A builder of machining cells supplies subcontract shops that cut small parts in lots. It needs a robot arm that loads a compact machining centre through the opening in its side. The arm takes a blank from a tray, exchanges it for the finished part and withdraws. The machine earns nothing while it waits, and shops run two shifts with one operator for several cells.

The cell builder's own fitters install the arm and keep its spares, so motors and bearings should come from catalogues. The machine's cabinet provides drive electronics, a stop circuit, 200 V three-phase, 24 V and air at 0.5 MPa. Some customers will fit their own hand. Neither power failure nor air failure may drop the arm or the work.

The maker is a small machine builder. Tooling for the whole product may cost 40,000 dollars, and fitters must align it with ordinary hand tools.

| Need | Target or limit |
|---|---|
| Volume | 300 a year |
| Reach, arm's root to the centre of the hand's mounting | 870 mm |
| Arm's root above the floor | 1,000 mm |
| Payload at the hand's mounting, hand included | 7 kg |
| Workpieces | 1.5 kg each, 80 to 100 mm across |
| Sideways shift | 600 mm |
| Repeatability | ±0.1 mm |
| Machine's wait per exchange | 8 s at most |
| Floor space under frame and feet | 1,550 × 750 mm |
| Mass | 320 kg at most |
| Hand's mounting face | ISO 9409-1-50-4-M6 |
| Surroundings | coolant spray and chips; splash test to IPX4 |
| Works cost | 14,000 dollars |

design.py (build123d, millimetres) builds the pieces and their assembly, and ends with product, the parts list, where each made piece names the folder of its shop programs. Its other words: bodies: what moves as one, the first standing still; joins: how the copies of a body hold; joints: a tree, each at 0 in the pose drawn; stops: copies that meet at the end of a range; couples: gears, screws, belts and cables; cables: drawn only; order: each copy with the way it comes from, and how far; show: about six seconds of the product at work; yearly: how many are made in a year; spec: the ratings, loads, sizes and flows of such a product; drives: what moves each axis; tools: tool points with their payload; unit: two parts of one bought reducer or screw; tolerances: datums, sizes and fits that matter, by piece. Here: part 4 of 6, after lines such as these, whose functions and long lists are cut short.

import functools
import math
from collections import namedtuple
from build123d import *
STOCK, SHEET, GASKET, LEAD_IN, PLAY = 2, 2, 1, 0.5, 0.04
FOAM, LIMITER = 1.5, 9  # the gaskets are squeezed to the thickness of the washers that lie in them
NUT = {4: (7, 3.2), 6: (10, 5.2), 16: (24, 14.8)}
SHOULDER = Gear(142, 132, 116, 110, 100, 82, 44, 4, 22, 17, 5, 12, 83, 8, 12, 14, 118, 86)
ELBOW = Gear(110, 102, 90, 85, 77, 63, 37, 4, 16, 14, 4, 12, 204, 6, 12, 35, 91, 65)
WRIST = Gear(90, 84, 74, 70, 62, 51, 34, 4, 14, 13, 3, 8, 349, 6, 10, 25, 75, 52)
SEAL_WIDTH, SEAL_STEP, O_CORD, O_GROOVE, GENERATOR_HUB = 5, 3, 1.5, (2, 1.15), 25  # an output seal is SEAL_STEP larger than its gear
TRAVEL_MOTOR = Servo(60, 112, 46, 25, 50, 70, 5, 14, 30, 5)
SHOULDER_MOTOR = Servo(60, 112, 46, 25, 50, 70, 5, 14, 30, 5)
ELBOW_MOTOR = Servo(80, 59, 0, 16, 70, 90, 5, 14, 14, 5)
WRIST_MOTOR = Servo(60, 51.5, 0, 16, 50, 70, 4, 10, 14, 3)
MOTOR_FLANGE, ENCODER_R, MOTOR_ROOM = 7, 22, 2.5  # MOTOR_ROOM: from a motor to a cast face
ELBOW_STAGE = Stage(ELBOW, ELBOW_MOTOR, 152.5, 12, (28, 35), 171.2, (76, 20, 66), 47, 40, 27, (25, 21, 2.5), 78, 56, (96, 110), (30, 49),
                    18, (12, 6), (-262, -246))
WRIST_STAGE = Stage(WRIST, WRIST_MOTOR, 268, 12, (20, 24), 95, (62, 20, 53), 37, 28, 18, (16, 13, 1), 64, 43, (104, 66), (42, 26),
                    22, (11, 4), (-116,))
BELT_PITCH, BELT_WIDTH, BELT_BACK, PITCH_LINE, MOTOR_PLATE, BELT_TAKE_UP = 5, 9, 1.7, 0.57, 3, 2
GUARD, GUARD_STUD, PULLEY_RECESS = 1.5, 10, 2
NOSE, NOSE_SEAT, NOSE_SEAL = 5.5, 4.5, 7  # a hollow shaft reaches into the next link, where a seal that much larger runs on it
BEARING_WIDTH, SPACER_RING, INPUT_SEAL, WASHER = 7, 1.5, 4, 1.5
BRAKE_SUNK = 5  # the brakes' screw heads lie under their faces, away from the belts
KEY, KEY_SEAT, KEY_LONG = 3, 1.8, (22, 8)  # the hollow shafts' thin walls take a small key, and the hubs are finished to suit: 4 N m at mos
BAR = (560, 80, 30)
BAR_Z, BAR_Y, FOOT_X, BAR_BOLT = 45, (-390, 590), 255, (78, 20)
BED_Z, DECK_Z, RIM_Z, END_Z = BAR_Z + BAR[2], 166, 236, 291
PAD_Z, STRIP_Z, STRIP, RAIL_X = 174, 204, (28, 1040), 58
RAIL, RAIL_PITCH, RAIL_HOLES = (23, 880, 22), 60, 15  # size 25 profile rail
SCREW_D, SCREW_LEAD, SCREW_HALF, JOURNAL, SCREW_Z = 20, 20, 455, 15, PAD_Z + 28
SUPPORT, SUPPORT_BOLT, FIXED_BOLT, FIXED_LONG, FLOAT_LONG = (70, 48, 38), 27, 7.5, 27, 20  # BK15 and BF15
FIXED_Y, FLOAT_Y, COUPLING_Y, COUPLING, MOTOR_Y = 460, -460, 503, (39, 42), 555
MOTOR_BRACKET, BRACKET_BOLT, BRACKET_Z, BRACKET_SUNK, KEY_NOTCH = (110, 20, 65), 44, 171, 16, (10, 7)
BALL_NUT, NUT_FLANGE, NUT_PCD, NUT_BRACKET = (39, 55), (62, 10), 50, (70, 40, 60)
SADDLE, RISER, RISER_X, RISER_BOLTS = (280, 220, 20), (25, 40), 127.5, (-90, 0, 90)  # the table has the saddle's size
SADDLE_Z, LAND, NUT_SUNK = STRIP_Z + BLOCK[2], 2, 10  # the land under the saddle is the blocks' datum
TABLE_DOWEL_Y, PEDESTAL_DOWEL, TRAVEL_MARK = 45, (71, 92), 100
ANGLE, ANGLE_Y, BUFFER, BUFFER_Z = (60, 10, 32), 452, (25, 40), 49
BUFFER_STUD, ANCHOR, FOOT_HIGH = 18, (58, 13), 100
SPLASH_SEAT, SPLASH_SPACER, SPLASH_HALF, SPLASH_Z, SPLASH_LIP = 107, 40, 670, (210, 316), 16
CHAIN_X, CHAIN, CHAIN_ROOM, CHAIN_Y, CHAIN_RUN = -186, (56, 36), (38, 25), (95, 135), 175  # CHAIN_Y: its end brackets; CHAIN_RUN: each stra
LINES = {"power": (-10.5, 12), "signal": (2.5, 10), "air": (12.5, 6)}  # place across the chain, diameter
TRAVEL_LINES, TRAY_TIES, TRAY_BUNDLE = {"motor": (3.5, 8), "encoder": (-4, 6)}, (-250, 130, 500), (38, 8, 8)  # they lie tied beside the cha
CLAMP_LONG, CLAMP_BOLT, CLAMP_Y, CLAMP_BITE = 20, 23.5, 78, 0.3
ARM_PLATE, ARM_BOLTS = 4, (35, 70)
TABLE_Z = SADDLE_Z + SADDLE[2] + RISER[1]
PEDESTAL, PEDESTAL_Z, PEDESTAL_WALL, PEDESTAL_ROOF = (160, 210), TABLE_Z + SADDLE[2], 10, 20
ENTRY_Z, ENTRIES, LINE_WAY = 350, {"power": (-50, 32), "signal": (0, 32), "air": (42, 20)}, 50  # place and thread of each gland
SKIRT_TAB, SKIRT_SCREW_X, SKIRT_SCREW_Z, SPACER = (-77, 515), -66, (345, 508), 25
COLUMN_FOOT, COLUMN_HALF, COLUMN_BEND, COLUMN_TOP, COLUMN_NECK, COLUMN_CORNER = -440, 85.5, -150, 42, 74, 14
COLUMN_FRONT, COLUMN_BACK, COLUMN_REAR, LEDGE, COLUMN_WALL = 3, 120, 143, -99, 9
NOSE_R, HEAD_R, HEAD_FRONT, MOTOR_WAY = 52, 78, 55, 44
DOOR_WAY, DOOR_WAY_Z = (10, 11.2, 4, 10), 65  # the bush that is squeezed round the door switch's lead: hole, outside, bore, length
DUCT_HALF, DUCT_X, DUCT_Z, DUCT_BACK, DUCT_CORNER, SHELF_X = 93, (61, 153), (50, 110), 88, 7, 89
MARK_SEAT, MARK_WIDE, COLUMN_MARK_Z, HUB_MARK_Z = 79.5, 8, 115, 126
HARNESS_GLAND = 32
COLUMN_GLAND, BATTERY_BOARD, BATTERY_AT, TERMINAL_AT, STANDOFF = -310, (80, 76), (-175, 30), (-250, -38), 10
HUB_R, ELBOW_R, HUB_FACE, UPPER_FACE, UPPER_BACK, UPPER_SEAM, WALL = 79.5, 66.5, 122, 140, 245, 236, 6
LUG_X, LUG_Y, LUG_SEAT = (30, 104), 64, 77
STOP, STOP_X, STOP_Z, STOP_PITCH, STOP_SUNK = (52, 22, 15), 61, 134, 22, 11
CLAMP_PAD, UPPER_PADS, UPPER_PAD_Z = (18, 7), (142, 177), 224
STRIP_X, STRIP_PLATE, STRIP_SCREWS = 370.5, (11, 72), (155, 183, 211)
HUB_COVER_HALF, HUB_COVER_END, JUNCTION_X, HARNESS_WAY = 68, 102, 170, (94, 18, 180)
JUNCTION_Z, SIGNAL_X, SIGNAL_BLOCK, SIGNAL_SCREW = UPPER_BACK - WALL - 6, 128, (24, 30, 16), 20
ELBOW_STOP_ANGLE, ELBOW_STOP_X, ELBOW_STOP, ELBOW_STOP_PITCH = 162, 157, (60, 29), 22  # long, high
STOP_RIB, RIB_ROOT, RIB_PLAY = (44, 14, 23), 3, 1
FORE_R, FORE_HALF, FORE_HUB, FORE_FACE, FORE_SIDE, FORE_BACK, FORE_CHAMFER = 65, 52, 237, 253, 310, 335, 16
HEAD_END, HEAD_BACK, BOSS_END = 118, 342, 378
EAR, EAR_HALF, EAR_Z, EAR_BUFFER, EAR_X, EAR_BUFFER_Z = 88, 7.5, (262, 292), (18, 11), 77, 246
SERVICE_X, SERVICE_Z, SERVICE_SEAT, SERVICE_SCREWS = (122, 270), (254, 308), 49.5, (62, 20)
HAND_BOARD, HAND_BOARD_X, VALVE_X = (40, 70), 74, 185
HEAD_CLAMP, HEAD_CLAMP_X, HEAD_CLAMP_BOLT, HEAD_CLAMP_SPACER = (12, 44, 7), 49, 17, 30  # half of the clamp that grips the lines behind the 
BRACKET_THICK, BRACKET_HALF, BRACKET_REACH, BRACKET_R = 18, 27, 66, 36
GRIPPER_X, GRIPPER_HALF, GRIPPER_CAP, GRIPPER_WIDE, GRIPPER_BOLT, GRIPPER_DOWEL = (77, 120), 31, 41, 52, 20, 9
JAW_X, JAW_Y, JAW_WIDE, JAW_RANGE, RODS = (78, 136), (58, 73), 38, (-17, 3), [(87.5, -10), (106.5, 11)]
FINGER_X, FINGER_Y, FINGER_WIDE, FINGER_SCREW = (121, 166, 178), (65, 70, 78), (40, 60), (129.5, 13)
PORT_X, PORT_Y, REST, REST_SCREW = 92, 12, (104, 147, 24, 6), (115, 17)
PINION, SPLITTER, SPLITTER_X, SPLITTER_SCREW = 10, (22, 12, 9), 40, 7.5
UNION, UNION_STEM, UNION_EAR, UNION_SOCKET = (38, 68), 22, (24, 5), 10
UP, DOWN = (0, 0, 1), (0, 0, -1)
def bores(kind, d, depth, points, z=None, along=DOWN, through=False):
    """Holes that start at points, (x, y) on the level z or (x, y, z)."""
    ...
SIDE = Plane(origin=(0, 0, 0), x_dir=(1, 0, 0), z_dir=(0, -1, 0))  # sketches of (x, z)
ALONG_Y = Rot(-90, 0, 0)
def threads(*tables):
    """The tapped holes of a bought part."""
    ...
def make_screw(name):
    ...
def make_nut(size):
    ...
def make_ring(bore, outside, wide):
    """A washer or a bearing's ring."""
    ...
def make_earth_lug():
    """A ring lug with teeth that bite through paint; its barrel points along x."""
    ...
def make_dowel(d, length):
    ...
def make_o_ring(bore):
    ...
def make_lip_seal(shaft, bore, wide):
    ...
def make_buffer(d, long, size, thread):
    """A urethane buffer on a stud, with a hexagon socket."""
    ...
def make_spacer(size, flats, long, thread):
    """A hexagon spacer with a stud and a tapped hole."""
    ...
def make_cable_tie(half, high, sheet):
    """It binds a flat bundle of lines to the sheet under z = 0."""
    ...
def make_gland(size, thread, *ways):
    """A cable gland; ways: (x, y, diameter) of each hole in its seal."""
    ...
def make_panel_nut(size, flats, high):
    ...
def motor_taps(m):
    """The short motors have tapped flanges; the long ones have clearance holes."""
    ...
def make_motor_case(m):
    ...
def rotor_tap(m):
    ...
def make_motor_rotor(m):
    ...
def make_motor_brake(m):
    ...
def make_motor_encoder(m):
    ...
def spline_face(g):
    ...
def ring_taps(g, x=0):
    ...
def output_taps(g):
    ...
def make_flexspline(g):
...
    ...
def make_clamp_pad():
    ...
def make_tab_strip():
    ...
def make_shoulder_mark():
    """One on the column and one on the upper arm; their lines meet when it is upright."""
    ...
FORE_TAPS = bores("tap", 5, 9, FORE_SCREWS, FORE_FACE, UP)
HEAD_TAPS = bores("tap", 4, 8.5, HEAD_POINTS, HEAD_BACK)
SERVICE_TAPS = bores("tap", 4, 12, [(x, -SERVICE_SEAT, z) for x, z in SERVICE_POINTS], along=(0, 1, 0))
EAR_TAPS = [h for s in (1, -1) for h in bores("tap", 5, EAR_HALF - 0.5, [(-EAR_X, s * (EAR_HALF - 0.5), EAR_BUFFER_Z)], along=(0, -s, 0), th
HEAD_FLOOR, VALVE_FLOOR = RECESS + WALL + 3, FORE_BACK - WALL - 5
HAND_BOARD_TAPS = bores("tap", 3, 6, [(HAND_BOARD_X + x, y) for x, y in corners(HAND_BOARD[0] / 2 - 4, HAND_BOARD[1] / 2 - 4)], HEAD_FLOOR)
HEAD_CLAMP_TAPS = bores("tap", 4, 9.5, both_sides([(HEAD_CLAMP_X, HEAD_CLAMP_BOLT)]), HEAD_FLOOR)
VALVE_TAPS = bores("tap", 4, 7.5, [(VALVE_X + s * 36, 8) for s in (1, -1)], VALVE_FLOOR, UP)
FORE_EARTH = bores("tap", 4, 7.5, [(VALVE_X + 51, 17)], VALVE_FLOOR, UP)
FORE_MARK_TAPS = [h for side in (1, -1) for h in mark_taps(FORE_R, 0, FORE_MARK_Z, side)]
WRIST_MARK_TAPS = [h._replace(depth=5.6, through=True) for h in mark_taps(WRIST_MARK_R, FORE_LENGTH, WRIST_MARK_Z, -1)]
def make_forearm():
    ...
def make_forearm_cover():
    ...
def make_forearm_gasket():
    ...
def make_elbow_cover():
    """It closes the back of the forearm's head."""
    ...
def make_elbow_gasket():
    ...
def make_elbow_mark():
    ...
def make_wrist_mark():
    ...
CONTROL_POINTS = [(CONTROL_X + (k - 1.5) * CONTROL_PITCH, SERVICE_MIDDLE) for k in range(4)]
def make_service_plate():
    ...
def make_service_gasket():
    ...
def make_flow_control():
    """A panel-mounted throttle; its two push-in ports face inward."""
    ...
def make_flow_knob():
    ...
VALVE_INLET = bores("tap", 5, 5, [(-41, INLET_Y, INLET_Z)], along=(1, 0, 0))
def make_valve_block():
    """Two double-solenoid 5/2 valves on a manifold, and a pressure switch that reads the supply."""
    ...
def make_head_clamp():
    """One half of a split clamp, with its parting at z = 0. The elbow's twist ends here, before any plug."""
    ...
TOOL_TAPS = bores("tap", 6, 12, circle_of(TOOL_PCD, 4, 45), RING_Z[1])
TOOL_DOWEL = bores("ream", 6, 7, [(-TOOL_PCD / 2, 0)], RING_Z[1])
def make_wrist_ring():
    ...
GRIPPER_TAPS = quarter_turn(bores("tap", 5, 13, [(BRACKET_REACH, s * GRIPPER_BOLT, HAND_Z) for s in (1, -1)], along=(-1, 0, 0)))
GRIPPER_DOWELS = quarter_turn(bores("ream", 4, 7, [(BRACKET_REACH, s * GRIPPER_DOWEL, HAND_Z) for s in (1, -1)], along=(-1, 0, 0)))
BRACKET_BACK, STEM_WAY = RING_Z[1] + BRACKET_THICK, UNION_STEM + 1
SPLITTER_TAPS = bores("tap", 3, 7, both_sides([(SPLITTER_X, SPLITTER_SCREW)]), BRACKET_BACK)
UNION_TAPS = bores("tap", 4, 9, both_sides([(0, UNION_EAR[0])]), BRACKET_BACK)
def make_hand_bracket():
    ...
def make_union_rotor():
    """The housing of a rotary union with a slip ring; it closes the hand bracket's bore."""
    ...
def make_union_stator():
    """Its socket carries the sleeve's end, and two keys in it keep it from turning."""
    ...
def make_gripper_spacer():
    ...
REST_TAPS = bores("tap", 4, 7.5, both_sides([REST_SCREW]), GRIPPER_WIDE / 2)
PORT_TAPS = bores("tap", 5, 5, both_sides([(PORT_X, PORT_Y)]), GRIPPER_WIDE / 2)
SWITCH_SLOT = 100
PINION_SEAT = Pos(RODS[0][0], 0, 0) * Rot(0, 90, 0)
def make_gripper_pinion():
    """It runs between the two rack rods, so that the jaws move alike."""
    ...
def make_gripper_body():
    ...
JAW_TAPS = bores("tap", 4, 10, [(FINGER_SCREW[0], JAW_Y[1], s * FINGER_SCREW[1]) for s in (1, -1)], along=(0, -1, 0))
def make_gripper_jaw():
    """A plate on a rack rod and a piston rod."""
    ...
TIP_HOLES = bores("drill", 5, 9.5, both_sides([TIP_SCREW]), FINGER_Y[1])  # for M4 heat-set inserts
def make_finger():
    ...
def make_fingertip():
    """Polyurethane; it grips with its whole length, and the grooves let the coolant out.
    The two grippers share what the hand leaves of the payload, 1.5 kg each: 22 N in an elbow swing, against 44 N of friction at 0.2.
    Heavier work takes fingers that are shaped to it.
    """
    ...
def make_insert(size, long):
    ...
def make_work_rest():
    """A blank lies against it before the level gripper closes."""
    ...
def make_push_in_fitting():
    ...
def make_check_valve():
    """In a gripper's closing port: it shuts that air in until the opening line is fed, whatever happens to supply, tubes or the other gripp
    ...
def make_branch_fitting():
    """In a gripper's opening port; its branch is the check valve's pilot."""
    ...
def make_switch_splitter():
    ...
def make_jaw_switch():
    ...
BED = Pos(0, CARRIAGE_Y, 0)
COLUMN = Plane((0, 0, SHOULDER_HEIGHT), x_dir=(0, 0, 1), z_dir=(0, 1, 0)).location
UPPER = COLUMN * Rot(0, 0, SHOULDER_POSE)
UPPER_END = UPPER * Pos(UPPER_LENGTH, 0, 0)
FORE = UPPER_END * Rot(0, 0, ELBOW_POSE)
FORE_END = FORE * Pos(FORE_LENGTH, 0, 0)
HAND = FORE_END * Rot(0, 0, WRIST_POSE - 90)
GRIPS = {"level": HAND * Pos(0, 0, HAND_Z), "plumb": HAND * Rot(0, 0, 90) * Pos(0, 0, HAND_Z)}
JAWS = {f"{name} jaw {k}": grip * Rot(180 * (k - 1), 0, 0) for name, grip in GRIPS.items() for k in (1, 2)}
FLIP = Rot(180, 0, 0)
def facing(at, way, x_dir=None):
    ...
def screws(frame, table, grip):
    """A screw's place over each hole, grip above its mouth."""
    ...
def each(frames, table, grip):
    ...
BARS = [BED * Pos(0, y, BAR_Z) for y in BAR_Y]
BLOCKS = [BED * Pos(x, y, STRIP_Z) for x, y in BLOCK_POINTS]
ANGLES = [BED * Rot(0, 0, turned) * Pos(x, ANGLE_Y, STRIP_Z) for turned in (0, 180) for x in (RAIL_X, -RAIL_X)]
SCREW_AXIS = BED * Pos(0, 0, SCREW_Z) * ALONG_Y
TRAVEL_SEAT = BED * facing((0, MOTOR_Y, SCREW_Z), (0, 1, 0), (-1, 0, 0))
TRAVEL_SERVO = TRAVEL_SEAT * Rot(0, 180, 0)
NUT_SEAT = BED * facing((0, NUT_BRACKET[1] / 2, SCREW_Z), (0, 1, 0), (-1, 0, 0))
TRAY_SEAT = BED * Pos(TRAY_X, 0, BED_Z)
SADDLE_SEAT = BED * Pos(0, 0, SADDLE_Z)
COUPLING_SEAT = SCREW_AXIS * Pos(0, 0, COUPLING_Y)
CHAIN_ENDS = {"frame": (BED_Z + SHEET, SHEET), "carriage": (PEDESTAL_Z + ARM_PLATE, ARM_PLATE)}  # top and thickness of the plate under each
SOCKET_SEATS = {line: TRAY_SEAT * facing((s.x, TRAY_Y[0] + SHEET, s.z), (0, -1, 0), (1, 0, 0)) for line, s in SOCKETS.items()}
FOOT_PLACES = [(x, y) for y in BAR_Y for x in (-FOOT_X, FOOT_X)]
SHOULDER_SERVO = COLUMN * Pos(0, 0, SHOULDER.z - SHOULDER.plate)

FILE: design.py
BATTERY_SEAT = COLUMN * Pos(*BATTERY_AT, COLUMN_FLOOR[1] - STANDOFF) * FLIP
TERMINAL_SEAT = COLUMN * Pos(*TERMINAL_AT, COLUMN_FLOOR[1]) * FLIP
JUNCTION_SEAT = UPPER * Pos(JUNCTION_X, 0, JUNCTION_Z) * FLIP
VALVE_SEAT = FORE * Pos(VALVE_X, 8, VALVE_FLOOR) * FLIP
SWITCH_SEAT = COLUMN * facing((SHELF_X + SHEET, SWITCH_Y, SWITCH_Z), (1, 0, 0), (0, 0, -1))
HAND_BOARD_SEAT = FORE * Pos(HAND_BOARD_X, 0, HEAD_FLOOR + STANDOFF)
SERVICE_SEAT_AT = FORE * SIDE.location * Pos(0, 0, SERVICE_SEAT + GASKET)
CONTROLS = [SERVICE_SEAT_AT * Pos(*p, SHEET) for p in CONTROL_POINTS]
ARM_WAYS = {"power": (5.2, 3, 8), "signal": (-5.2, 3, 8), "air": (0, -6, 6)}  # the three lines to the arm, in their glands' seals
HEAD_CLAMP_Z = HEAD_FLOOR + HEAD_CLAMP_SPACER + HEAD_CLAMP[2]
HEAD_CLAMP_SEAT = FORE * Pos(HEAD_CLAMP_X, 0, HEAD_CLAMP_Z)
CLOSING_PORTS, OPENING_PORTS = ([grip * facing(port.at, UP, (-1, 0, 0)) for grip in GRIPS.values()] for port in PORT_TAPS)


def chain_end_layout(body):
    """The chain's bracket, and behind it the clamp that takes the pull off the lines."""
    z, plate = CHAIN_ENDS[body]
    floor = BED * Pos(CHAIN_X, 0, z)
    clamp = floor * Pos(0, CLAMP_Y, CHAIN[1] / 2)
    return {"Chain bracket": [floor], "Line clamp": [clamp * FLIP, clamp], "Clamp screw": [floor * Pos(*p, CHAIN[1]) for p in CHAIN_BOLTS],
            "Clamp nut": [floor * Pos(*p, -plate) * FLIP for p in CHAIN_BOLTS]}


def joint_layout(name, g, fixed, moving, bodies, mouth):
    """The strain-wave gear of a joint: on the link before it, the link after it, and its input."""
    before, after, fast = bodies
    LAYOUT[before] |= {f"{name} flexspline": [fixed], f"{name} outer ring": [fixed], f"{name} O-ring": [fixed * Pos(0, 0, g.z - O_GROOVE[1] + O_CORD / 2)],
                       f"{name} output seal": [fixed * Pos(0, 0, seal_floor(mouth))],
                       f"{name} ring screw": screws(fixed, ring_taps(g), g.plate + g.flange + g.outer)}
    LAYOUT[after] |= {f"{name} inner ring": [moving], f"{name} circular spline": [moving],
                      f"{name} face O-ring": [moving * Pos(0, 0, spline_face(g) + O_GROOVE[1] - O_CORD / 2)],
                      f"{name} output screw": screws(moving, output_taps(g), g.spline_h + g.hub)}
    LAYOUT[fast] |= {f"{name} wave generator": [fixed]}


def stage_layout(name, s, axis, link, after, moving):
    """The motor, belt, brake and hollow shaft that drive a gear."""
    motor, shaft, rotor = axis * Pos(-s.centres, 0, 0), f"{name.lower()} input", f"{name.lower()} rotor"
    servo, bearings = motor * Pos(0, 0, motor_face(s)) * FLIP, [axis * Pos(0, 0, z) for z in bearing_places(s)]
    keys = [axis * Pos(s.gear.bore / 2 - KEY_SEAT, 0, z) for z, _ in key_places(s)]
    posts = bores("tap", s.motor.screw, 0, guard_posts(s), motor_face(s) - MOTOR_PLATE, UP)
    LAYOUT[link] |= {f"{name} input housing": [axis], f"{name} bearing outer ring": bearings,
                     f"{name} spacer ring": [bearings[1] * Pos(0, 0, BEARING_WIDTH)],
                     f"{name} input seal": [bearings[1] * Pos(0, 0, BEARING_WIDTH + SPACER_RING + INPUT_SEAL) * FLIP],
                     f"{name} brake": [axis], f"{name} brake screw": screws(axis, brake_taps(s), s.brake[1] - BRAKE_SUNK), f"{name} belt": [axis],
                     f"{name} motor plate": [motor * Pos(0, 0, motor_face(s) - MOTOR_PLATE)], f"{name} motor": [servo], f"{name} encoder": [servo],
                     f"{name} motor screw": screws(servo, motor_taps(s.motor), MOTOR_PLATE), f"{name} guard spacer": screws(axis, posts, 0),
                     f"{name} belt guard": [axis * Pos(0, 0, guard_face(s))], f"{name} guard screw": screws(axis, posts, s.spacer + GUARD),
                     f"{name} tie": [axis * Pos(x, 0, guard_face(s)) * FLIP for x in s.ties]}
    LAYOUT[shaft] |= {f"{name} input shaft": [axis], f"{name} bearing inner ring": bearings, f"{name} bearing spacer": [axis],
                      f"{name} brake disc": [axis], f"{name} pulley": [axis],
                      f"{name} pulley key": keys[:1], f"{name} generator key": keys[1:], f"{name} circlip": [axis * Pos(0, 0, z) for z in clip_places(s)]}
    LAYOUT[rotor] |= {f"{name} rotor": [servo], f"{name} motor pulley": [motor],
                      f"{name} pulley washer": [motor * Pos(0, 0, s.front + PULLEY_RECESS) * FLIP],
                      f"{name} pulley screw": [motor * Pos(0, 0, s.front + PULLEY_RECESS - WASHER) * FLIP]}
    LAYOUT[after] |= {f"{name} nose seal": [moving * Pos(0, 0, spline_face(s.gear) + NOSE_SEAT - INPUT_SEAL)]}


LAYOUT = {
    "frame": {
        "Bed": [BED], "Cross bar": BARS, "Bed screw": screws(BED, BED_FOOT_TAPS, BAR[2]),
        "Levelling foot": [BED * Pos(x, y, 0) * Rot(0, 0, 180 * (x < 0)) for x, y in FOOT_PLACES],
        "Levelling nut": [BED * Pos(*p, BAR_Z - NUT[16][1]) for p in FOOT_PLACES], "Foot nut": [BED * Pos(*p, BED_Z) for p in FOOT_PLACES],
        "Rail": [BED * Pos(x, 0, STRIP_Z) for x in (-RAIL_X, RAIL_X)], "Rail screw": screws(BED, RAIL_TAPS, RAIL[2] - 9),
        "Fixed support": [BED * Pos(0, FIXED_Y, PAD_Z)], "Floating support": [BED * Pos(0, FLOAT_Y, PAD_Z) * Rot(0, 0, 180)],
        "Support screw": screws(BED, SUPPORT_TAPS, SUPPORT[2]),
        "Motor bracket": [TRAVEL_SEAT], "Motor bracket screw": screws(BED, BRACKET_TAPS, MOTOR_BRACKET[2] - BRACKET_SUNK),
        "Travel motor": [TRAVEL_SERVO], "Travel brake": [TRAVEL_SERVO], "Travel encoder": [TRAVEL_SERVO],
        "Travel motor screw": screws(TRAVEL_SEAT, MOTOR_BRACKET_TAPS, MOTOR_FLANGE),
        "Buffer angle": ANGLES, "Angle screw": screws(BED, ANGLE_TAPS, ANGLE[1]),
        "Travel buffer": [a * facing((0, 0, BUFFER_Z), (0, -1, 0)) for a in ANGLES],
        "Buffer nut": [a * facing((0, ANGLE[1], BUFFER_Z), (0, 1, 0)) for a in ANGLES],
        "Way cover": [BED * Pos(0, 0, END_Z)], "Way cover screw": screws(BED, WAY_TAPS, SHEET),
        "Splash guard": [BED * Pos(0, TRAVEL_MARK, 0) * Rot(0, 0, turned) for turned in (0, 180)],
        "Splash spacer": screws(BED, SPLASH_TAPS, 0), "Splash screw": screws(BED, SPLASH_TAPS, SPLASH_SPACER + SHEET),
        "Cable tray": [TRAY_SEAT], "Tray screw": each(BARS, BAR_TRAY_TAPS, SHEET),
        "Tray tie": [TRAY_SEAT * Pos(TRAY_BUNDLE[0], y, SHEET) * Rot(0, 0, 90) for y in TRAY_TIES],
        **{f"{line.title()} socket": [at] for line, at in SOCKET_SEATS.items()},
        **{f"{line.title()} socket nut": [at * Pos(0, 0, SHEET)] for line, at in SOCKET_SEATS.items()},
        **{f"Travel {line} gland": [at] for line, at in zip(TRAVEL_LINES, screws(BED, MOTOR_LEAD_TAPS, 0))},
        **chain_end_layout("frame"),
    },
    "travel screw": {
        "Ball screw": [SCREW_AXIS], "Fixed bearing": [SCREW_AXIS * Pos(0, 0, FIXED_Y)], "Floating bearing": [SCREW_AXIS * Pos(0, 0, FLOAT_Y) * FLIP],
        "Lock nut": [SCREW_AXIS * Pos(0, 0, LOCK_NUT_Y)], "Coupling": [COUPLING_SEAT], "Travel rotor": [TRAVEL_SERVO],
        "Coupling screw": [COUPLING_SEAT * facing(p, (0, -1, 0)) for p in COUPLING_SEATS],
    },
    "carriage": {
        "Saddle": [SADDLE_SEAT], "Rail block": BLOCKS, "Block screw": each(BLOCKS, BLOCK_TAPS, SADDLE[2] - 7),
        "Nut bracket": [NUT_SEAT], "Ball nut": [NUT_SEAT], "Ball nut screw": screws(NUT_SEAT, NUT_TAPS, NUT_FLANGE[1]),
        "Nut bracket screw": screws(NUT_SEAT, NUT_BRACKET_TAPS, SADDLE[2] + LAND - NUT_SUNK),
        "Riser bar": [SADDLE_SEAT * Rot(0, 0, turned) * Pos(RISER_X, 0, SADDLE[2]) for turned in (180, 0)], "Table": [BED * Pos(0, 0, TABLE_Z)],
        "Table screw": screws(SADDLE_SEAT, RISER_TAPS, SADDLE[2] - TABLE_SUNK + RISER[1]), "Table dowel": screws(SADDLE_SEAT, TABLE_DOWELS, -12),
        "Pedestal": [BED], "Pedestal screw": screws(BED, PEDESTAL_TAPS, SADDLE[2] - TABLE_SUNK), "Pedestal dowel": screws(BED, PEDESTAL_DOWELS, -10),
        "Cable arm": [BED * Pos(0, 0, PEDESTAL_Z)], "Cable arm screw": screws(BED * Pos(0, 0, TABLE_Z), ARM_TAPS, ARM_PLATE),
        **chain_end_layout("carriage"),
        **{f"{line.title()} gland": [at] for line, at in zip(LINES, screws(BED, ENTRY_TAPS, 0))},
        "Carriage skirt": [BED], "Skirt spacer": screws(BED, SKIRT_TAPS, 0), "Skirt screw": screws(BED, SKIRT_TAPS, SPACER + SHEET),
        "Column": [COLUMN], "Column dowel": screws(BED, COLUMN_DOWELS, -12), "Column screw": screws(BED, COLUMN_TAPS, FOOT_SEAT - COLUMN_FOOT),
        "Column cover": [COLUMN], "Motor hood": [COLUMN], "Hood floor": [COLUMN * facing((HOOD_FLOOR_X, 0, 0), (1, 0, 0), DOWN)],
        "Column gasket": [COLUMN * Pos(0, 0, COLUMN_FRONT - FOAM)], "Gasket washer": screws(COLUMN, COVER_TAPS, 0),
        "Column cover screw": screws(COLUMN, COVER_TAPS, SHEET + GASKET), "Door lead bush": [COLUMN * facing((HEAD_R + 0.1, 0, DOOR_WAY_Z), (1, 0, 0))],
        "Duct": [COLUMN], "Duct shelf": [COLUMN], "Duct screw": screws(COLUMN, POST_TAPS, 2 * SHEET),
        "Shelf screw": [COLUMN * Pos(*p, DUCT_Z[1]) for p in SHELF_BOLTS], "Shelf nut": [COLUMN * Pos(*p, DUCT_Z[1] - 2 * SHEET) * FLIP for p in SHELF_BOLTS],
        "Door switch": [SWITCH_SEAT], "Switch screw": screws(SWITCH_SEAT, SWITCH_TAPS, SHEET),
        "Grommet": [COLUMN * facing((SHELF_X, 0, DOOR_WAY_Z), (1, 0, 0))],
        "Motor flange": [COLUMN], "Shoulder input seal": [COLUMN * Pos(0, 0, SHOULDER.z + FLANGE_BOSS[1]) * FLIP],
        "Shoulder motor": [SHOULDER_SERVO], "Shoulder brake": [SHOULDER_SERVO], "Shoulder encoder": [SHOULDER_SERVO],
        "Shoulder motor screw": screws(COLUMN, FLANGE_TAPS, MOTOR_FLANGE),
        "Battery board": [BATTERY_SEAT], "Board spacer": screws(COLUMN, BATTERY_TAPS, 0), "Board screw": screws(COLUMN, BATTERY_TAPS, STANDOFF + 1.6),
        "Plug block": [TERMINAL_SEAT], "Plug block screw": screws(COLUMN, TERMINAL_TAPS, 4),
        "Harness gland": [COLUMN * Pos(COLUMN_GLAND_TAP[0].at)],
        "Shoulder mark": [COLUMN * facing((0, MARK_SEAT, COLUMN_MARK_Z), (0, 1, 0), (1, 0, 0))], "Mark screw": screws(COLUMN, COLUMN_MARK_TAPS, SHEET),
    },
    "shoulder rotor": {"Shoulder rotor": [SHOULDER_SERVO], "Generator screw": [SHOULDER_SERVO * Pos(0, 0, SHOULDER_MOTOR.reach + 4)]},
    "upper arm": {
        "Upper arm": [UPPER], "Upper arm gasket": [UPPER * Pos(0, 0, UPPER_FACE - FOAM)], "Upper arm cover": [UPPER * Pos(0, 0, UPPER_FACE - GASKET - SHEET)],
        "Cover screw": screws(UPPER, UPPER_TAPS, SHEET + GASKET), "Hub cover": [UPPER], "Hub cover screw": screws(UPPER, HUB_COVER_TAPS, SHEET),
        "Harness gland": [UPPER * HUB_GLAND.location * Pos(0, 0, SHEET)], "Gland nut": [UPPER * HUB_GLAND.location * FLIP],
        "Stop block": [UPPER * facing((STOP_X, s * LUG_SEAT, STOP_Z), (0, s, 0), (1, 0, 0)) for s in (1, -1)],
        "Stop screw": screws(UPPER, STOP_TAPS, STOP[2] - STOP_SUNK),
        "Clamp pad": [UPPER * p.location for p in PAD_PLANES], "Pad screw": screws(UPPER, PAD_TAPS, CLAMP_PAD[1] - 4),
        "Tab strip": [UPPER * upper_wall(STRIP_X, STRIP_SCREWS[1], 1).location], "Strip screw": screws(UPPER, STRIP_TAPS, SHEET),
        "Shoulder mark": [UPPER * facing((0, MARK_SEAT, HUB_MARK_Z), (0, 1, 0), (1, 0, 0))],
        "Elbow mark": [UPPER_END * Pos(0, 0, UPPER_MARK_Z) * Rot(0, 0, turned) for turned in (0, 180)],
        "Mark screw": screws(UPPER, HUB_MARK_TAPS + UPPER_MARK_TAPS, SHEET),
        "Elbow stop block": [UPPER * Pos(ELBOW_STOP_X, 0, UPPER_BACK)], "Elbow stop screw": screws(UPPER, RIB_TAPS, ELBOW_STOP[1] - STOP_RIB[2]),
        "Motor cap": [UPPER * Pos(ELBOW_MOTOR_X, 0, UPPER_BACK)], "Signal block": [UPPER * Pos(SIGNAL_X, 0, JUNCTION_Z) * FLIP],
        "Gasket washer": screws(UPPER, UPPER_TAPS, 0), "Hub plug": [UPPER * Pos(0, 0, spline_face(SHOULDER) + SHOULDER.hub)],
        "Plug block": [JUNCTION_SEAT], "Plug block screw": screws(UPPER, JUNCTION_TAPS, 4),
    },
    "elbow input": {},
    "elbow rotor": {},
    "forearm": {
        "Forearm": [FORE], "Forearm gasket": [FORE * Pos(0, 0, FORE_FACE - FOAM)], "Forearm cover": [FORE * Pos(0, 0, FORE_FACE - GASKET - SHEET)],
        "Cover screw": screws(FORE, FORE_TAPS, SHEET + GASKET),
        "Elbow cover": [FORE * Pos(0, 0, HEAD_BACK + GASKET)], "Elbow gasket": [FORE * Pos(0, 0, HEAD_BACK + GASKET - FOAM)],
        "Elbow gasket washer": screws(FORE, HEAD_TAPS, 0), "Elbow cover screw": screws(FORE, HEAD_TAPS, SHEET + GASKET),
        "Service plate": [SERVICE_SEAT_AT], "Service gasket": [SERVICE_SEAT_AT * Pos(0, 0, -FOAM)],
        "Service gasket washer": screws(FORE, SERVICE_TAPS, 0), "Service screw": screws(FORE, SERVICE_TAPS, SHEET + GASKET),
        "Flow control": CONTROLS, "Flow knob": CONTROLS, "Control nut": [at * Pos(0, 0, -SHEET) * FLIP * Rot(0, 0, 30) for at in CONTROLS],
        "Elbow buffer": screws(FORE, EAR_TAPS, 0),
        "Elbow mark": [FORE * Pos(0, 0, FORE_MARK_Z) * Rot(0, 0, turned) for turned in (0, 180)],
        "Wrist mark": [FORE_END * Pos(0, 0, WRIST_MARK_Z) * Rot(0, 0, 180)],
        "Mark screw": screws(FORE, FORE_MARK_TAPS + WRIST_MARK_TAPS, SHEET),
        "Hand board": [HAND_BOARD_SEAT], "Board spacer": screws(FORE, HAND_BOARD_TAPS, 0), "Board screw": screws(FORE, HAND_BOARD_TAPS, STANDOFF + 1.6),
        "Gasket washer": screws(FORE, FORE_TAPS, 0), "Valve block": [VALVE_SEAT], "Valve screw": screws(FORE, VALVE_TAPS, 8),
        "Push-in fitting": [VALVE_SEAT * facing(VALVE_INLET[0].at, (-1, 0, 0), (0, 1, 0))],
        "Elbow cable sleeve": [FORE], "Elbow sleeve clip": [FORE * Pos(0, 0, z) for z in SLEEVE_CLIPS],
        "Head clamp": [HEAD_CLAMP_SEAT * Rot(0, 180, 0), HEAD_CLAMP_SEAT], "Head clamp spacer": screws(FORE, HEAD_CLAMP_TAPS, 0),
        "Head clamp screw": screws(FORE, HEAD_CLAMP_TAPS, HEAD_CLAMP_SPACER + 2 * HEAD_CLAMP[2]),
        "Wrist cable sleeve": [FORE_END], "Sleeve insert": screws(FORE_END, SLEEVE_INSERTS, 0), "Sleeve screw": screws(FORE_END, SLEEVE_INSERTS, GUARD),
        "Union stator": [FORE_END],
    },
    "wrist input": {},
    "wrist rotor": {},

    "hand": {
        "Wrist ring": [HAND], "Hand bracket": [HAND], "Bracket dowel": screws(HAND, TOOL_DOWEL, -6),
        "Bracket screw": screws(HAND, TOOL_TAPS, BRACKET_THICK - 7), "Union rotor": [HAND], "Union screw": screws(HAND, UNION_TAPS, UNION_EAR[1]),
        "Gripper spacer": [g * Pos(BRACKET_REACH, 0, 0) * Rot(0, 90, 0) for g in GRIPS.values()], "Gripper dowel": screws(HAND, GRIPPER_DOWELS, -6.5),
        "Gripper": list(GRIPS.values()), "Gripper screw": screws(HAND, GRIPPER_TAPS, GRIPPER_X[1] - BRACKET_REACH - 5),
        "Check valve": CLOSING_PORTS, "Branch fitting": OPENING_PORTS,
        "Jaw switch": [g * Pos(SWITCH_SLOT, s * 18, GRIPPER_WIDE / 2) for g in GRIPS.values() for s in (1, -1)],
        "Switch splitter": [HAND * Pos(SPLITTER_X, 0, BRACKET_BACK) * Rot(0, 0, 90)], "Splitter screw": screws(HAND, SPLITTER_TAPS, SPLITTER[2]),
        "Work rest": [GRIPS["level"] * Pos(0, 0, GRIPPER_WIDE / 2)], "Rest screw": screws(GRIPS["level"], REST_TAPS, REST[3]),
    },
    **{f"{name} pinion": {"Gripper pinion": [grip * PINION_SEAT]} for name, grip in GRIPS.items()},
    **{jaw: {"Gripper jaw": [at], "Finger": [at * ALONG_Y], "Fingertip": [at * ALONG_Y], "Finger screw": screws(at, JAW_TAPS, FINGER_Y[2] - JAW_Y[1] - 1.5),
             "Tip insert": screws(at * ALONG_Y, TIP_HOLES, 0), "Tip screw": screws(at * ALONG_Y, TIP_HOLES, FINGER_Y[2] - FINGER_Y[1] - 4)}
       for jaw, at in JAWS.items()},
}
EARTHS = {"frame": BARS[0] * facing(BAR_EARTH[0].at, UP, (0, -1, 0)), "carriage": COLUMN * facing(COLUMN_EARTH[0].at, DOWN, (1, 0, 0)),
          "upper arm": UPPER * facing(UPPER_EARTH[0].at, DOWN, (1, 0, 0)), "forearm": FORE * facing(FORE_EARTH[0].at, DOWN, (5, -2, 0))}
for body, at in EARTHS.items():
    LAYOUT[body] |= {"Earth lug": [at], "Earth screw": [at * Pos(0, 0, 1)]}
TRAY_LUG = TRAY_SEAT * facing((*TRAY_EARTH, SHEET), UP, (0, -1, 0))
LAYOUT["frame"] |= {"Earth lug": [EARTHS["frame"], TRAY_LUG], "Earth stud": [TRAY_LUG * Pos(0, 0, 1)], "Earth nut": [TRAY_LUG * Pos(0, 0, -SHEET) * FLIP]}
joint_layout("Shoulder", SHOULDER, COLUMN, UPPER, ("carriage", "upper arm", "shoulder rotor"), COLUMN_BACK)
joint_layout("Elbow", ELBOW, UPPER_END, FORE, ("upper arm", "forearm", "elbow input"), UPPER_SEAM)
joint_layout("Wrist", WRIST, FORE_END, HAND, ("forearm", "hand", "wrist input"), BOSS_END)
stage_layout("Elbow", ELBOW_STAGE, UPPER_END, "upper arm", "forearm", FORE)
stage_layout("Wrist", WRIST_STAGE, FORE_END, "forearm", "hand", HAND)

# Cap screws are grade 12.9; all but the earth screws and stud go in with medium thread-locker.
SCREW_SIZES = {
    "Bed screw": "ISO4762 M12x50", "Rail screw": "ISO4762 M6x25", "Support screw": "ISO4762 M5x50", "Motor bracket screw": "ISO4762 M8x60",
    "Travel motor screw": "ISO4762 M5x20", "Coupling screw": "ISO4762 M4x14", "Splash screw": "ISO7380 M6x12", "Elbow stop screw": "ISO7380 M5x16",
    "Angle screw": "ISO4762 M6x20", "Earth screw": "ISO7045 M4x6", "Earth stud": "ISO7045 M4x8", "Way cover screw": "ISO7380 M5x10",
    "Tray screw": "ISO7380 M5x10", "Clamp screw": "ISO4762 M4x45", "Block screw": "ISO4762 M6x20",
    "Ball nut screw": "ISO4762 M5x20", "Nut bracket screw": "ISO4762 M8x25", "Table screw": "ISO4762 M10x65", "Pedestal screw": "ISO4762 M12x30",
    "Cable arm screw": "ISO4762 M6x14", "Skirt screw": "ISO7045 M5x8",
    "Column screw": "ISO4762 M12x40", "Column cover screw": "ISO7045 M5x10", "Duct screw": "ISO7045 M5x12", "Shelf screw": "ISO7045 M4x10",
    "Switch screw": "ISO4762 M4x8",
    "Shoulder motor screw": "ISO4762 M5x14", "Board screw": "ISO7045 M3x6", "Plug block screw": "ISO4762 M4x10", "Generator screw": "ISO4762 M4x12",
    "Shoulder ring screw": "ISO4762 M5x45", "Shoulder output screw": "ISO4762 M5x40", "Elbow ring screw": "ISO4762 M4x35",
    "Elbow output screw": "ISO4762 M4x35",
    "Wrist ring screw": "ISO4762 M3x30", "Wrist output screw": "ISO4762 M3x30", "Elbow brake screw": "ISO4762 M3x20", "Wrist brake screw": "ISO4762 M3x20",
    "Elbow motor screw": "ISO4762 M5x10", "Wrist motor screw": "ISO4762 M4x10", "Elbow guard screw": "ISO7380 M5x8", "Wrist guard screw": "ISO7380 M4x8",
    "Elbow pulley screw": "ISO7380 M4x10", "Wrist pulley screw": "ISO7380 M4x10", "Cover screw": "ISO7380 M5x10", "Hub cover screw": "ISO7380 M4x8",
    "Stop screw": "ISO7380 M4x12",
    "Pad screw": "ISO4762 M4x10", "Strip screw": "ISO7045 M3x8", "Mark screw": "ISO7045 M3x6", "Elbow cover screw": "ISO7380 M4x10",
    "Service screw": "ISO7045 M4x10",
    "Valve screw": "ISO4762 M4x14", "Bracket screw": "ISO4762 M6x20", "Gripper screw": "ISO4762 M5x60", "Rest screw": "ISO4762 M4x12",
    "Splitter screw": "ISO4762 M3x14", "Finger screw": "ISO4762 M4x12", "Tip screw": "ISO4762 M4x12",
    "Head clamp screw": "ISO4762 M4x20", "Sleeve screw": "ISO7045 M3x6", "Union screw": "ISO4762 M4x12",
}


@functools.cache
def places(piece):
    """Name, body and place of each copy of a piece."""
    found = [(body, at) for body, pieces in LAYOUT.items() for at in pieces.get(piece, [])]
    return [(f"{piece}-{k}", body, at) for k, (body, at) in enumerate(found, 1)]


def names(piece, body=None):
    return [name for name, on, _ in places(piece) if body in (None, on)]


def copies(piece, shape=None):
    shape = shape or make_screw(SCREW_SIZES[piece])
    return [at * shape for _, _, at in places(piece)]


def bearing_rings(s):
    """Inner and outer ring of a thin-section ball bearing."""
    between = max(s.gear.bore + 3.8, s.collar + 0.2)
    return make_ring(s.gear.bore, between, BEARING_WIDTH), make_ring(between + 0.1, s.bearing, BEARING_WIDTH)


def socket_nut(line):
    return make_panel_nut(SOCKETS[line].thread, SOCKETS[line].thread + 3, 5)


def entry_gland(line):
    return make_gland(ENTRIES[line][1], 9, (0, 0, LINES[line][1]))


if __name__ == "__main__":
    assembly = Compound(children=[
        *copies("Bed", make_bed()),  # Bed
        *copies("Cross bar", make_cross_bar()),  # Cross bar
        *copies("Bed screw"),  # Bed screw
        *copies("Levelling foot", make_levelling_foot()),  # Levelling foot
        *copies("Levelling nut", make_nut(16)),  # Levelling nut
        *copies("Foot nut", make_nut(16)),  # Foot nut
        *copies("Rail", make_rail()),  # Rail
        *copies("Rail screw"),  # Rail screw
        *copies("Fixed support", make_support(FIXED_LONG, (FIXED_BOLT, -FIXED_BOLT))),  # Fixed support
        *copies("Floating support", make_support(FLOAT_LONG, (0,))),  # Floating support
        *copies("Support screw"),  # Support screw
        *copies("Motor bracket", make_motor_bracket()),  # Motor bracket
        *copies("Motor bracket screw"),  # Motor bracket screw
        *copies("Travel motor", make_motor_case(TRAVEL_MOTOR)),  # Travel motor
        *copies("Travel brake", make_motor_brake(TRAVEL_MOTOR)),  # Travel brake
        *copies("Travel encoder", make_motor_encoder(TRAVEL_MOTOR)),  # Travel encoder
        *copies("Travel motor screw"),  # Travel motor screw
        *copies("Buffer angle", make_buffer_angle()),  # Buffer angle
        *copies("Angle screw"),  # Angle screw
        *copies("Travel buffer", make_buffer(*BUFFER, 6, BUFFER_STUD)),  # Travel buffer
        *copies("Buffer nut", make_nut(6)),  # Buffer nut
        *copies("Way cover", make_way_cover()),  # Way cover
        *copies("Way cover screw"),  # Way cover screw
        *copies("Splash guard", make_splash_guard()),  # Splash guard
        *copies("Splash spacer", make_spacer(6, 10, SPLASH_SPACER, 8)),  # Splash spacer
        *copies("Splash screw"),  # Splash screw
        *copies("Cable tray", make_cable_tray()),  # Cable tray
        *copies("Tray screw"),  # Tray screw
        *copies("Tray tie", make_cable_tie(*TRAY_BUNDLE[1:], SHEET)),  # Tray tie
        *copies("Power socket", make_panel_socket(SOCKETS["power"])),  # Power socket
        *copies("Signal socket", make_panel_socket(SOCKETS["signal"])),  # Signal socket
        *copies("Air socket", make_panel_socket(SOCKETS["air"])),  # Air socket
        *copies("Motor socket", make_panel_socket(SOCKETS["motor"])),  # Motor socket
        *copies("Encoder socket", make_panel_socket(SOCKETS["encoder"])),  # Encoder socket
        *copies("Power socket nut", socket_nut("power")),  # Power socket nut
        *copies("Signal socket nut", socket_nut("signal")),  # Signal socket nut
        *copies("Air socket nut", socket_nut("air")),  # Air socket nut
        *copies("Motor socket nut", socket_nut("motor")),  # Motor socket nut
        *copies("Encoder socket nut", socket_nut("encoder")),  # Encoder socket nut
        *copies("Travel motor gland", make_gland(20, 9, (0, 0, TRAVEL_LINES["motor"][1]))),  # Travel motor gland
        *copies("Travel encoder gland", make_gland(20, 9, (0, 0, TRAVEL_LINES["encoder"][1]))),  # Travel encoder gland
        *copies("Chain bracket", make_chain_bracket()),  # Chain bracket
        *copies("Line clamp", make_line_clamp()),  # Line clamp
        *copies("Clamp screw"),  # Clamp screw
        *copies("Clamp nut", make_nut(4)),  # Clamp nut
        *copies("Earth lug", make_earth_lug()),  # Earth lug
        *copies("Earth screw"),  # Earth screw
        *copies("Earth stud"),  # Earth stud
        *copies("Earth nut", make_nut(4)),  # Earth nut
        *copies("Ball screw", make_ball_screw()),  # Ball screw
        *copies("Fixed bearing", make_support_ring(SCREW_HALF - FIXED_Y, LOCK_NUT_Y - FIXED_Y)),  # Fixed bearing
        *copies("Floating bearing", make_support_ring(SCREW_HALF + FLOAT_Y, 15)),  # Floating bearing
        *copies("Lock nut", make_panel_nut(JOURNAL, 22, 8)),  # Lock nut
        *copies("Coupling", make_coupling()),  # Coupling
        *copies("Coupling screw"),  # Coupling screw
        *copies("Travel rotor", make_motor_rotor(TRAVEL_MOTOR)),  # Travel rotor
        *copies("Saddle", make_saddle()),  # Saddle
        *copies("Rail block", make_rail_block()),  # Rail block
        *copies("Block screw"),  # Block screw
        *copies("Nut bracket", make_nut_bracket()),  # Nut bracket
        *copies("Ball nut", make_ball_nut()),  # Ball nut
        *copies("Ball nut screw"),  # Ball nut screw
        *copies("Nut bracket screw"),  # Nut bracket screw
        *copies("Riser bar", make_riser_bar()),  # Riser bar
        *copies("Table", make_table()),  # Table
        *copies("Table screw"),  # Table screw
        *copies("Table dowel", make_dowel(10, 70)),  # Table dowel
        *copies("Pedestal", make_pedestal()),  # Pedestal
        *copies("Pedestal screw"),  # Pedestal screw
        *copies("Pedestal dowel", make_dowel(8, 20)),  # Pedestal dowel
        *copies("Cable arm", make_cable_arm()),  # Cable arm
        *copies("Cable arm screw"),  # Cable arm screw
        *copies("Power gland", entry_gland("power")),  # Power gland
        *copies("Signal gland", entry_gland("signal")),  # Signal gland
        *copies("Air gland", entry_gland("air")),  # Air gland
        *copies("Carriage skirt", make_carriage_skirt()),  # Carriage skirt
        *copies("Skirt spacer", make_spacer(5, 8, SPACER, 7)),  # Skirt spacer
        *copies("Skirt screw"),  # Skirt screw
        *copies("Column", make_column()),  # Column
        *copies("Column dowel", make_dowel(10, 24)),  # Column dowel
        *copies("Column screw"),  # Column screw
        *copies("Column cover", make_column_cover()),  # Column cover
        *copies("Motor hood", make_motor_hood()),  # Motor hood
        *copies("Hood floor", make_hood_floor()),  # Hood floor
        *copies("Column gasket", make_column_gasket()),  # Column gasket
        *copies("Column cover screw"),  # Column cover screw
        *copies("Door lead bush", make_door_lead_bush()),  # Door lead bush
        *copies("Duct", make_duct()),  # Duct
        *copies("Duct shelf", make_duct_shelf()),  # Duct shelf
        *copies("Duct screw"),  # Duct screw
        *copies("Shelf screw"),  # Shelf screw
        *copies("Shelf nut", make_nut(4)),  # Shelf nut
        *copies("Door switch", make_door_switch()),  # Door switch
        *copies("Switch screw"),  # Switch screw
        *copies("Grommet", make_grommet()),  # Grommet
        *copies("Motor flange", make_motor_flange()),  # Motor flange
        *copies("Shoulder input seal", make_lip_seal(GENERATOR_HUB, *FLANGE_SEAL)),  # Shoulder input seal
        *copies("Shoulder motor", make_motor_case(SHOULDER_MOTOR)),  # Shoulder motor
        *copies("Shoulder brake", make_motor_brake(SHOULDER_MOTOR)),  # Shoulder brake
        *copies("Shoulder encoder", make_motor_encoder(SHOULDER_MOTOR)),  # Shoulder encoder
        *copies("Shoulder motor screw"),  # Shoulder motor screw
        *copies("Battery board", make_battery_board()),  # Battery board
        *copies("Board spacer", make_spacer(3, 5.5, STANDOFF, 5)),  # Board spacer
        *copies("Board screw"),  # Board screw
        *copies("Plug block", make_plug_block()),  # Plug block
        *copies("Plug block screw"),  # Plug block screw
        *copies("Harness gland", make_gland(HARNESS_GLAND, 9, *ARM_WAYS.values())),  # Harness gland
        *copies("Shoulder mark", make_shoulder_mark()),  # Shoulder mark
        *copies("Shoulder flexspline", make_flexspline(SHOULDER)),  # Shoulder flexspline
        *copies("Shoulder outer ring", make_outer_ring(SHOULDER)),  # Shoulder outer ring
        *copies("Shoulder O-ring", make_o_ring(SHOULDER.o_ring)),  # Shoulder O-ring
        *copies("Shoulder output seal", make_lip_seal(SHOULDER.spline, SHOULDER.od + SEAL_STEP, SEAL_WIDTH)),  # Shoulder output seal
        *copies("Shoulder ring screw"),  # Shoulder ring screw
        *copies("Shoulder rotor", make_motor_rotor(SHOULDER_MOTOR)),  # Shoulder rotor
        *copies("Generator screw"),  # Generator screw
        *copies("Shoulder wave generator", make_wave_generator(SHOULDER)),  # Shoulder wave generator
        *copies("Upper arm", make_upper_arm()),  # Upper arm
        *copies("Upper arm gasket", make_upper_arm_gasket()),  # Upper arm gasket
        *copies("Upper arm cover", make_upper_arm_cover()),  # Upper arm cover
        *copies("Cover screw"),  # Cover screw
        *copies("Hub cover", make_hub_cover()),  # Hub cover
        *copies("Hub cover screw"),  # Hub cover screw
        *copies("Gland nut", make_panel_nut(HARNESS_GLAND, 36, 5)),  # Gland nut
        *copies("Stop block", make_stop_block()),  # Stop block
        *copies("Stop screw"),  # Stop screw
        *copies("Clamp pad", make_clamp_pad()),  # Clamp pad
        *copies("Pad screw"),  # Pad screw
        *copies("Tab strip", make_tab_strip()),  # Tab strip
        *copies("Strip screw"),  # Strip screw
        *copies("Elbow mark", make_elbow_mark()),  # Elbow mark
        *copies("Mark screw"),  # Mark screw
        *copies("Gasket washer", make_ring(5.3, LIMITER, GASKET)),  # Gasket washer
        *copies("Hub plug", make_hub_plug()),  # Hub plug
        *copies("Elbow stop block", make_elbow_stop_block()),  # Elbow stop block
        *copies("Elbow stop screw"),  # Elbow stop screw
        *copies("Motor cap", make_motor_cap()),  # Motor cap
        *copies("Signal block", make_signal_block()),  # Signal block
        *copies("Shoulder inner ring", make_inner_ring(SHOULDER)),  # Shoulder inner ring
        *copies("Shoulder circular spline", make_circular_spline(SHOULDER)),  # Shoulder circular spline
        *copies("Shoulder face O-ring", make_o_ring(SHOULDER.face_ring)),  # Shoulder face O-ring
        *copies("Shoulder output screw"),  # Shoulder output screw
        *copies("Elbow flexspline", make_flexspline(ELBOW)),  # Elbow flexspline
        *copies("Elbow outer ring", make_outer_ring(ELBOW)),  # Elbow outer ring
        *copies("Elbow O-ring", make_o_ring(ELBOW.o_ring)),  # Elbow O-ring
        *copies("Elbow output seal", make_lip_seal(ELBOW.spline, ELBOW.od + SEAL_STEP, SEAL_WIDTH)),  # Elbow output seal
        *copies("Elbow ring screw"),  # Elbow ring screw
        *copies("Elbow input housing", make_elbow_input_housing()),  # Elbow input housing
        *copies("Elbow bearing outer ring", bearing_rings(ELBOW_STAGE)[1]),  # Elbow bearing outer ring
        *copies("Elbow spacer ring", make_ring(ELBOW_STAGE.bearing - 5, ELBOW_STAGE.bearing - 0.1, SPACER_RING)),  # Elbow spacer ring
        *copies("Elbow input seal", make_lip_seal(ELBOW_STAGE.collar, ELBOW_STAGE.bearing, INPUT_SEAL)),  # Elbow input seal
        *copies("Elbow brake", make_brake_body(ELBOW_STAGE)),  # Elbow brake
        *copies("Elbow brake screw"),  # Elbow brake screw
        *copies("Elbow belt", make_belt(ELBOW_STAGE)),  # Elbow belt
        *copies("Elbow motor plate", make_elbow_motor_plate()),  # Elbow motor plate
        *copies("Elbow motor", make_motor_case(ELBOW_MOTOR)),  # Elbow motor
        *copies("Elbow encoder", make_motor_encoder(ELBOW_MOTOR)),  # Elbow encoder
        *copies("Elbow motor screw"),  # Elbow motor screw
        *copies("Elbow guard spacer", make_spacer(ELBOW_MOTOR.screw, 8, ELBOW_STAGE.spacer, GUARD_STUD)),  # Elbow guard spacer
        *copies("Elbow belt guard", make_elbow_belt_guard()),  # Elbow belt guard
        *copies("Elbow guard screw"),  # Elbow guard screw
        *copies("Elbow tie", make_cable_tie(*ELBOW_STAGE.bundle, GUARD)),  # Elbow tie
        *copies("Elbow wave generator", make_wave_generator(ELBOW)),  # Elbow wave generator
        *copies("Elbow input shaft", make_elbow_input_shaft()),  # Elbow input shaft
        *copies("Elbow bearing inner ring", bearing_rings(ELBOW_STAGE)[0]),  # Elbow bearing inner ring
        *copies("Elbow bearing spacer", make_elbow_bearing_spacer()),  # Elbow bearing spacer
        *copies("Elbow brake disc", make_brake_disc(ELBOW_STAGE)),  # Elbow brake disc
        *copies("Elbow pulley", make_pulley(ELBOW_STAGE, 1)),  # Elbow pulley
        *copies("Elbow pulley key", make_key(key_places(ELBOW_STAGE)[0][1])),  # Elbow pulley key
        *copies("Elbow generator key", make_key(key_places(ELBOW_STAGE)[1][1])),  # Elbow generator key
        *copies("Elbow circlip", make_circlip(ELBOW.bore)),  # Elbow circlip
        *copies("Elbow rotor", make_motor_rotor(ELBOW_MOTOR)),  # Elbow rotor
        *copies("Elbow motor pulley", make_pulley(ELBOW_STAGE, 0)),  # Elbow motor pulley
        *copies("Elbow pulley washer", make_ring(4.3, ELBOW_MOTOR.shaft + 6, WASHER)),  # Elbow pulley washer
        *copies("Elbow pulley screw"),  # Elbow pulley screw
        *copies("Forearm", make_forearm()),  # Forearm
        *copies("Forearm gasket", make_forearm_gasket()),  # Forearm gasket
        *copies("Forearm cover", make_forearm_cover()),  # Forearm cover
        *copies("Elbow cover", make_elbow_cover()),  # Elbow cover
        *copies("Elbow gasket", make_elbow_gasket()),  # Elbow gasket
        *copies("Elbow gasket washer", make_ring(5.3, LIMITER, GASKET)),  # Elbow gasket washer
        *copies("Elbow cover screw"),  # Elbow cover screw
        *copies("Service plate", make_service_plate()),  # Service plate
        *copies("Service gasket", make_service_gasket()),  # Service gasket
        *copies("Service gasket washer", make_ring(5.3, LIMITER, GASKET)),  # Service gasket washer
        *copies("Service screw"),  # Service screw
        *copies("Flow control", make_flow_control()),  # Flow control
        *copies("Flow knob", make_flow_knob()),  # Flow knob
        *copies("Control nut", make_panel_nut(16, 19, 4)),  # Control nut
        *copies("Elbow buffer", make_buffer(*EAR_BUFFER, 5, 5)),  # Elbow buffer
        *copies("Wrist mark", make_wrist_mark()),  # Wrist mark
        *copies("Hand board", make_hand_board()),  # Hand board
        *copies("Valve block", make_valve_block()),  # Valve block
        *copies("Valve screw"),  # Valve screw
        *copies("Push-in fitting", make_push_in_fitting()),  # Push-in fitting
        *copies("Head clamp", make_head_clamp()),  # Head clamp
        *copies("Head clamp spacer", make_spacer(4, 7, HEAD_CLAMP_SPACER, 8)),  # Head clamp spacer
        *copies("Head clamp screw"),  # Head clamp screw
        *copies("Elbow inner ring", make_inner_ring(ELBOW)),  # Elbow inner ring
        *copies("Elbow circular spline", make_circular_spline(ELBOW)),  # Elbow circular spline
        *copies("Elbow face O-ring", make_o_ring(ELBOW.face_ring)),  # Elbow face O-ring
        *copies("Elbow output screw"),  # Elbow output screw
        *copies("Wrist flexspline", make_flexspline(WRIST)),  # Wrist flexspline
        *copies("Wrist outer ring", make_outer_ring(WRIST)),  # Wrist outer ring
        *copies("Wrist O-ring", make_o_ring(WRIST.o_ring)),  # Wrist O-ring
        *copies("Wrist output seal", make_lip_seal(WRIST.spline, WRIST.od + SEAL_STEP, SEAL_WIDTH)),  # Wrist output seal
        *copies("Wrist ring screw"),  # Wrist ring screw
        *copies("Elbow cable sleeve", make_elbow_cable_sleeve()),  # Elbow cable sleeve
        *copies("Elbow sleeve clip", make_circlip(ELBOW_STAGE.sleeve[0])),  # Elbow sleeve clip
        *copies("Elbow nose seal", make_lip_seal(ELBOW.bore, ELBOW.bore + NOSE_SEAL, INPUT_SEAL)),  # Elbow nose seal
        *copies("Wrist input housing", make_wrist_input_housing()),  # Wrist input housing
        *copies("Wrist bearing outer ring", bearing_rings(WRIST_STAGE)[1]),  # Wrist bearing outer ring
        *copies("Wrist spacer ring", make_ring(WRIST_STAGE.bearing - 5, WRIST_STAGE.bearing - 0.1, SPACER_RING)),  # Wrist spacer ring
        *copies("Wrist input seal", make_lip_seal(WRIST_STAGE.collar, WRIST_STAGE.bearing, INPUT_SEAL)),  # Wrist input seal
        *copies("Wrist brake", make_brake_body(WRIST_STAGE)),  # Wrist brake
        *copies("Wrist brake screw"),  # Wrist brake screw
        *copies("Wrist belt", make_belt(WRIST_STAGE)),  # Wrist belt
        *copies("Wrist motor plate", make_wrist_motor_plate()),  # Wrist motor plate
        *copies("Wrist motor", make_motor_case(WRIST_MOTOR)),  # Wrist motor
        *copies("Wrist encoder", make_motor_encoder(WRIST_MOTOR)),  # Wrist encoder
        *copies("Wrist motor screw"),  # Wrist motor screw
        *copies("Wrist guard spacer", make_spacer(WRIST_MOTOR.screw, 7, WRIST_STAGE.spacer, GUARD_STUD)),  # Wrist guard spacer
        *copies("Wrist belt guard", make_wrist_belt_guard()),  # Wrist belt guard
        *copies("Wrist guard screw"),  # Wrist guard screw
        *copies("Wrist tie", make_cable_tie(*WRIST_STAGE.bundle, GUARD)),  # Wrist tie
        *copies("Wrist wave generator", make_wave_generator(WRIST)),  # Wrist wave generator
        *copies("Wrist input shaft", make_wrist_input_shaft()),  # Wrist input shaft
        *copies("Wrist bearing inner ring", bearing_rings(WRIST_STAGE)[0]),  # Wrist bearing inner ring
        *copies("Wrist bearing spacer", make_wrist_bearing_spacer()),  # Wrist bearing spacer
        *copies("Wrist brake disc", make_brake_disc(WRIST_STAGE)),  # Wrist brake disc
        *copies("Wrist pulley", make_pulley(WRIST_STAGE, 1)),  # Wrist pulley
        *copies("Wrist pulley key", make_key(key_places(WRIST_STAGE)[0][1])),  # Wrist pulley key
        *copies("Wrist generator key", make_key(key_places(WRIST_STAGE)[1][1])),  # Wrist generator key
        *copies("Wrist circlip", make_circlip(WRIST.bore)),  # Wrist circlip
        *copies("Wrist rotor", make_motor_rotor(WRIST_MOTOR)),  # Wrist rotor
        *copies("Wrist motor pulley", make_pulley(WRIST_STAGE, 0)),  # Wrist motor pulley
        *copies("Wrist pulley washer", make_ring(4.3, WRIST_MOTOR.shaft + 6, WASHER)),  # Wrist pulley washer
        *copies("Wrist pulley screw"),  # Wrist pulley screw
        *copies("Wrist ring", make_wrist_ring()),  # Wrist ring
        *copies("Hand bracket", make_hand_bracket()),  # Hand bracket
        *copies("Bracket dowel", make_dowel(6, 12)),  # Bracket dowel
        *copies("Bracket screw"),  # Bracket screw
        *copies("Union rotor", make_union_rotor()),  # Union rotor
        *copies("Union stator", make_union_stator()),  # Union stator
        *copies("Union screw"),  # Union screw
        *copies("Gripper spacer", make_gripper_spacer()),  # Gripper spacer
        *copies("Gripper dowel", make_dowel(4, 24)),  # Gripper dowel
        *copies("Gripper", make_gripper_body()),  # Gripper
        *copies("Gripper screw"),  # Gripper screw
        *copies("Check valve", make_check_valve()),  # Check valve
        *copies("Branch fitting", make_branch_fitting()),  # Branch fitting
        *copies("Jaw switch", make_jaw_switch()),  # Jaw switch
        *copies("Switch splitter", make_switch_splitter()),  # Switch splitter
        *copies("Splitter screw"),  # Splitter screw
        *copies("Work rest", make_work_rest()),  # Work rest
        *copies("Rest screw"),  # Rest screw
        *copies("Wrist inner ring", make_inner_ring(WRIST)),  # Wrist inner ring
        *copies("Wrist circular spline", make_circular_spline(WRIST)),  # Wrist circular spline
        *copies("Wrist face O-ring", make_o_ring(WRIST.face_ring)),  # Wrist face O-ring
        *copies("Wrist output screw"),  # Wrist output screw
        *copies("Wrist cable sleeve", make_wrist_cable_sleeve()),  # Wrist cable sleeve
        *copies("Sleeve insert", make_insert(3, 4)),  # Sleeve insert
        *copies("Sleeve screw"),  # Sleeve screw
        *copies("Wrist nose seal", make_lip_seal(WRIST.bore, WRIST.bore + NOSE_SEAL, INPUT_SEAL)),  # Wrist nose seal
        *copies("Gripper pinion", make_gripper_pinion()),  # Gripper pinion
        *copies("Gripper jaw", make_gripper_jaw()),  # Gripper jaw
        *copies("Finger", make_finger()),  # Finger
        *copies("Fingertip", make_fingertip()),  # Fingertip
        *copies("Finger screw"),  # Finger screw
        *copies("Tip insert", make_insert(4, 8)),  # Tip insert
        *copies("Tip screw"),  # Tip screw
    ])


# ================================================================ The product
WHITE, BLUE, BLACK = "#dfe2ea paint", "#0f4499 paint", "#1c1c1e paint"
IRON, CAST, ALLOY, PLATE, STEEL = "cast iron", "aluminium A356", "aluminium 6061-T6", "steel DC01", "mild steel S235"


def made(name, material, finish):
    return {name: {"folder": name.lower().replace(" ", "_"), "material": material, "finish": finish}}


def bought(name, grams, finish="steel", material="steel C45", **more):
    return {"bought": name, "grams": grams, "finish": finish, "material": material, **more}


def nut_thread(d, high, pitch):
    return [{"male": False, "d": d, "pitch": pitch, "from": (0, 0, high), "to": (0, 0, 0)}]


def servo_pieces(joint, m, name, grams):
    return {f"{joint} motor": bought(name, round(0.68 * grams), "black paint", ALLOY, threads=threads(motor_taps(m))),
            f"{joint} rotor": bought(name, round(0.25 * grams), threads=threads(rotor_tap(m)) if m is not TRAVEL_MOTOR else []),
            f"{joint} encoder": bought(name, round(0.07 * grams), "#8a1c1c plastic", "PBT-GF30")}
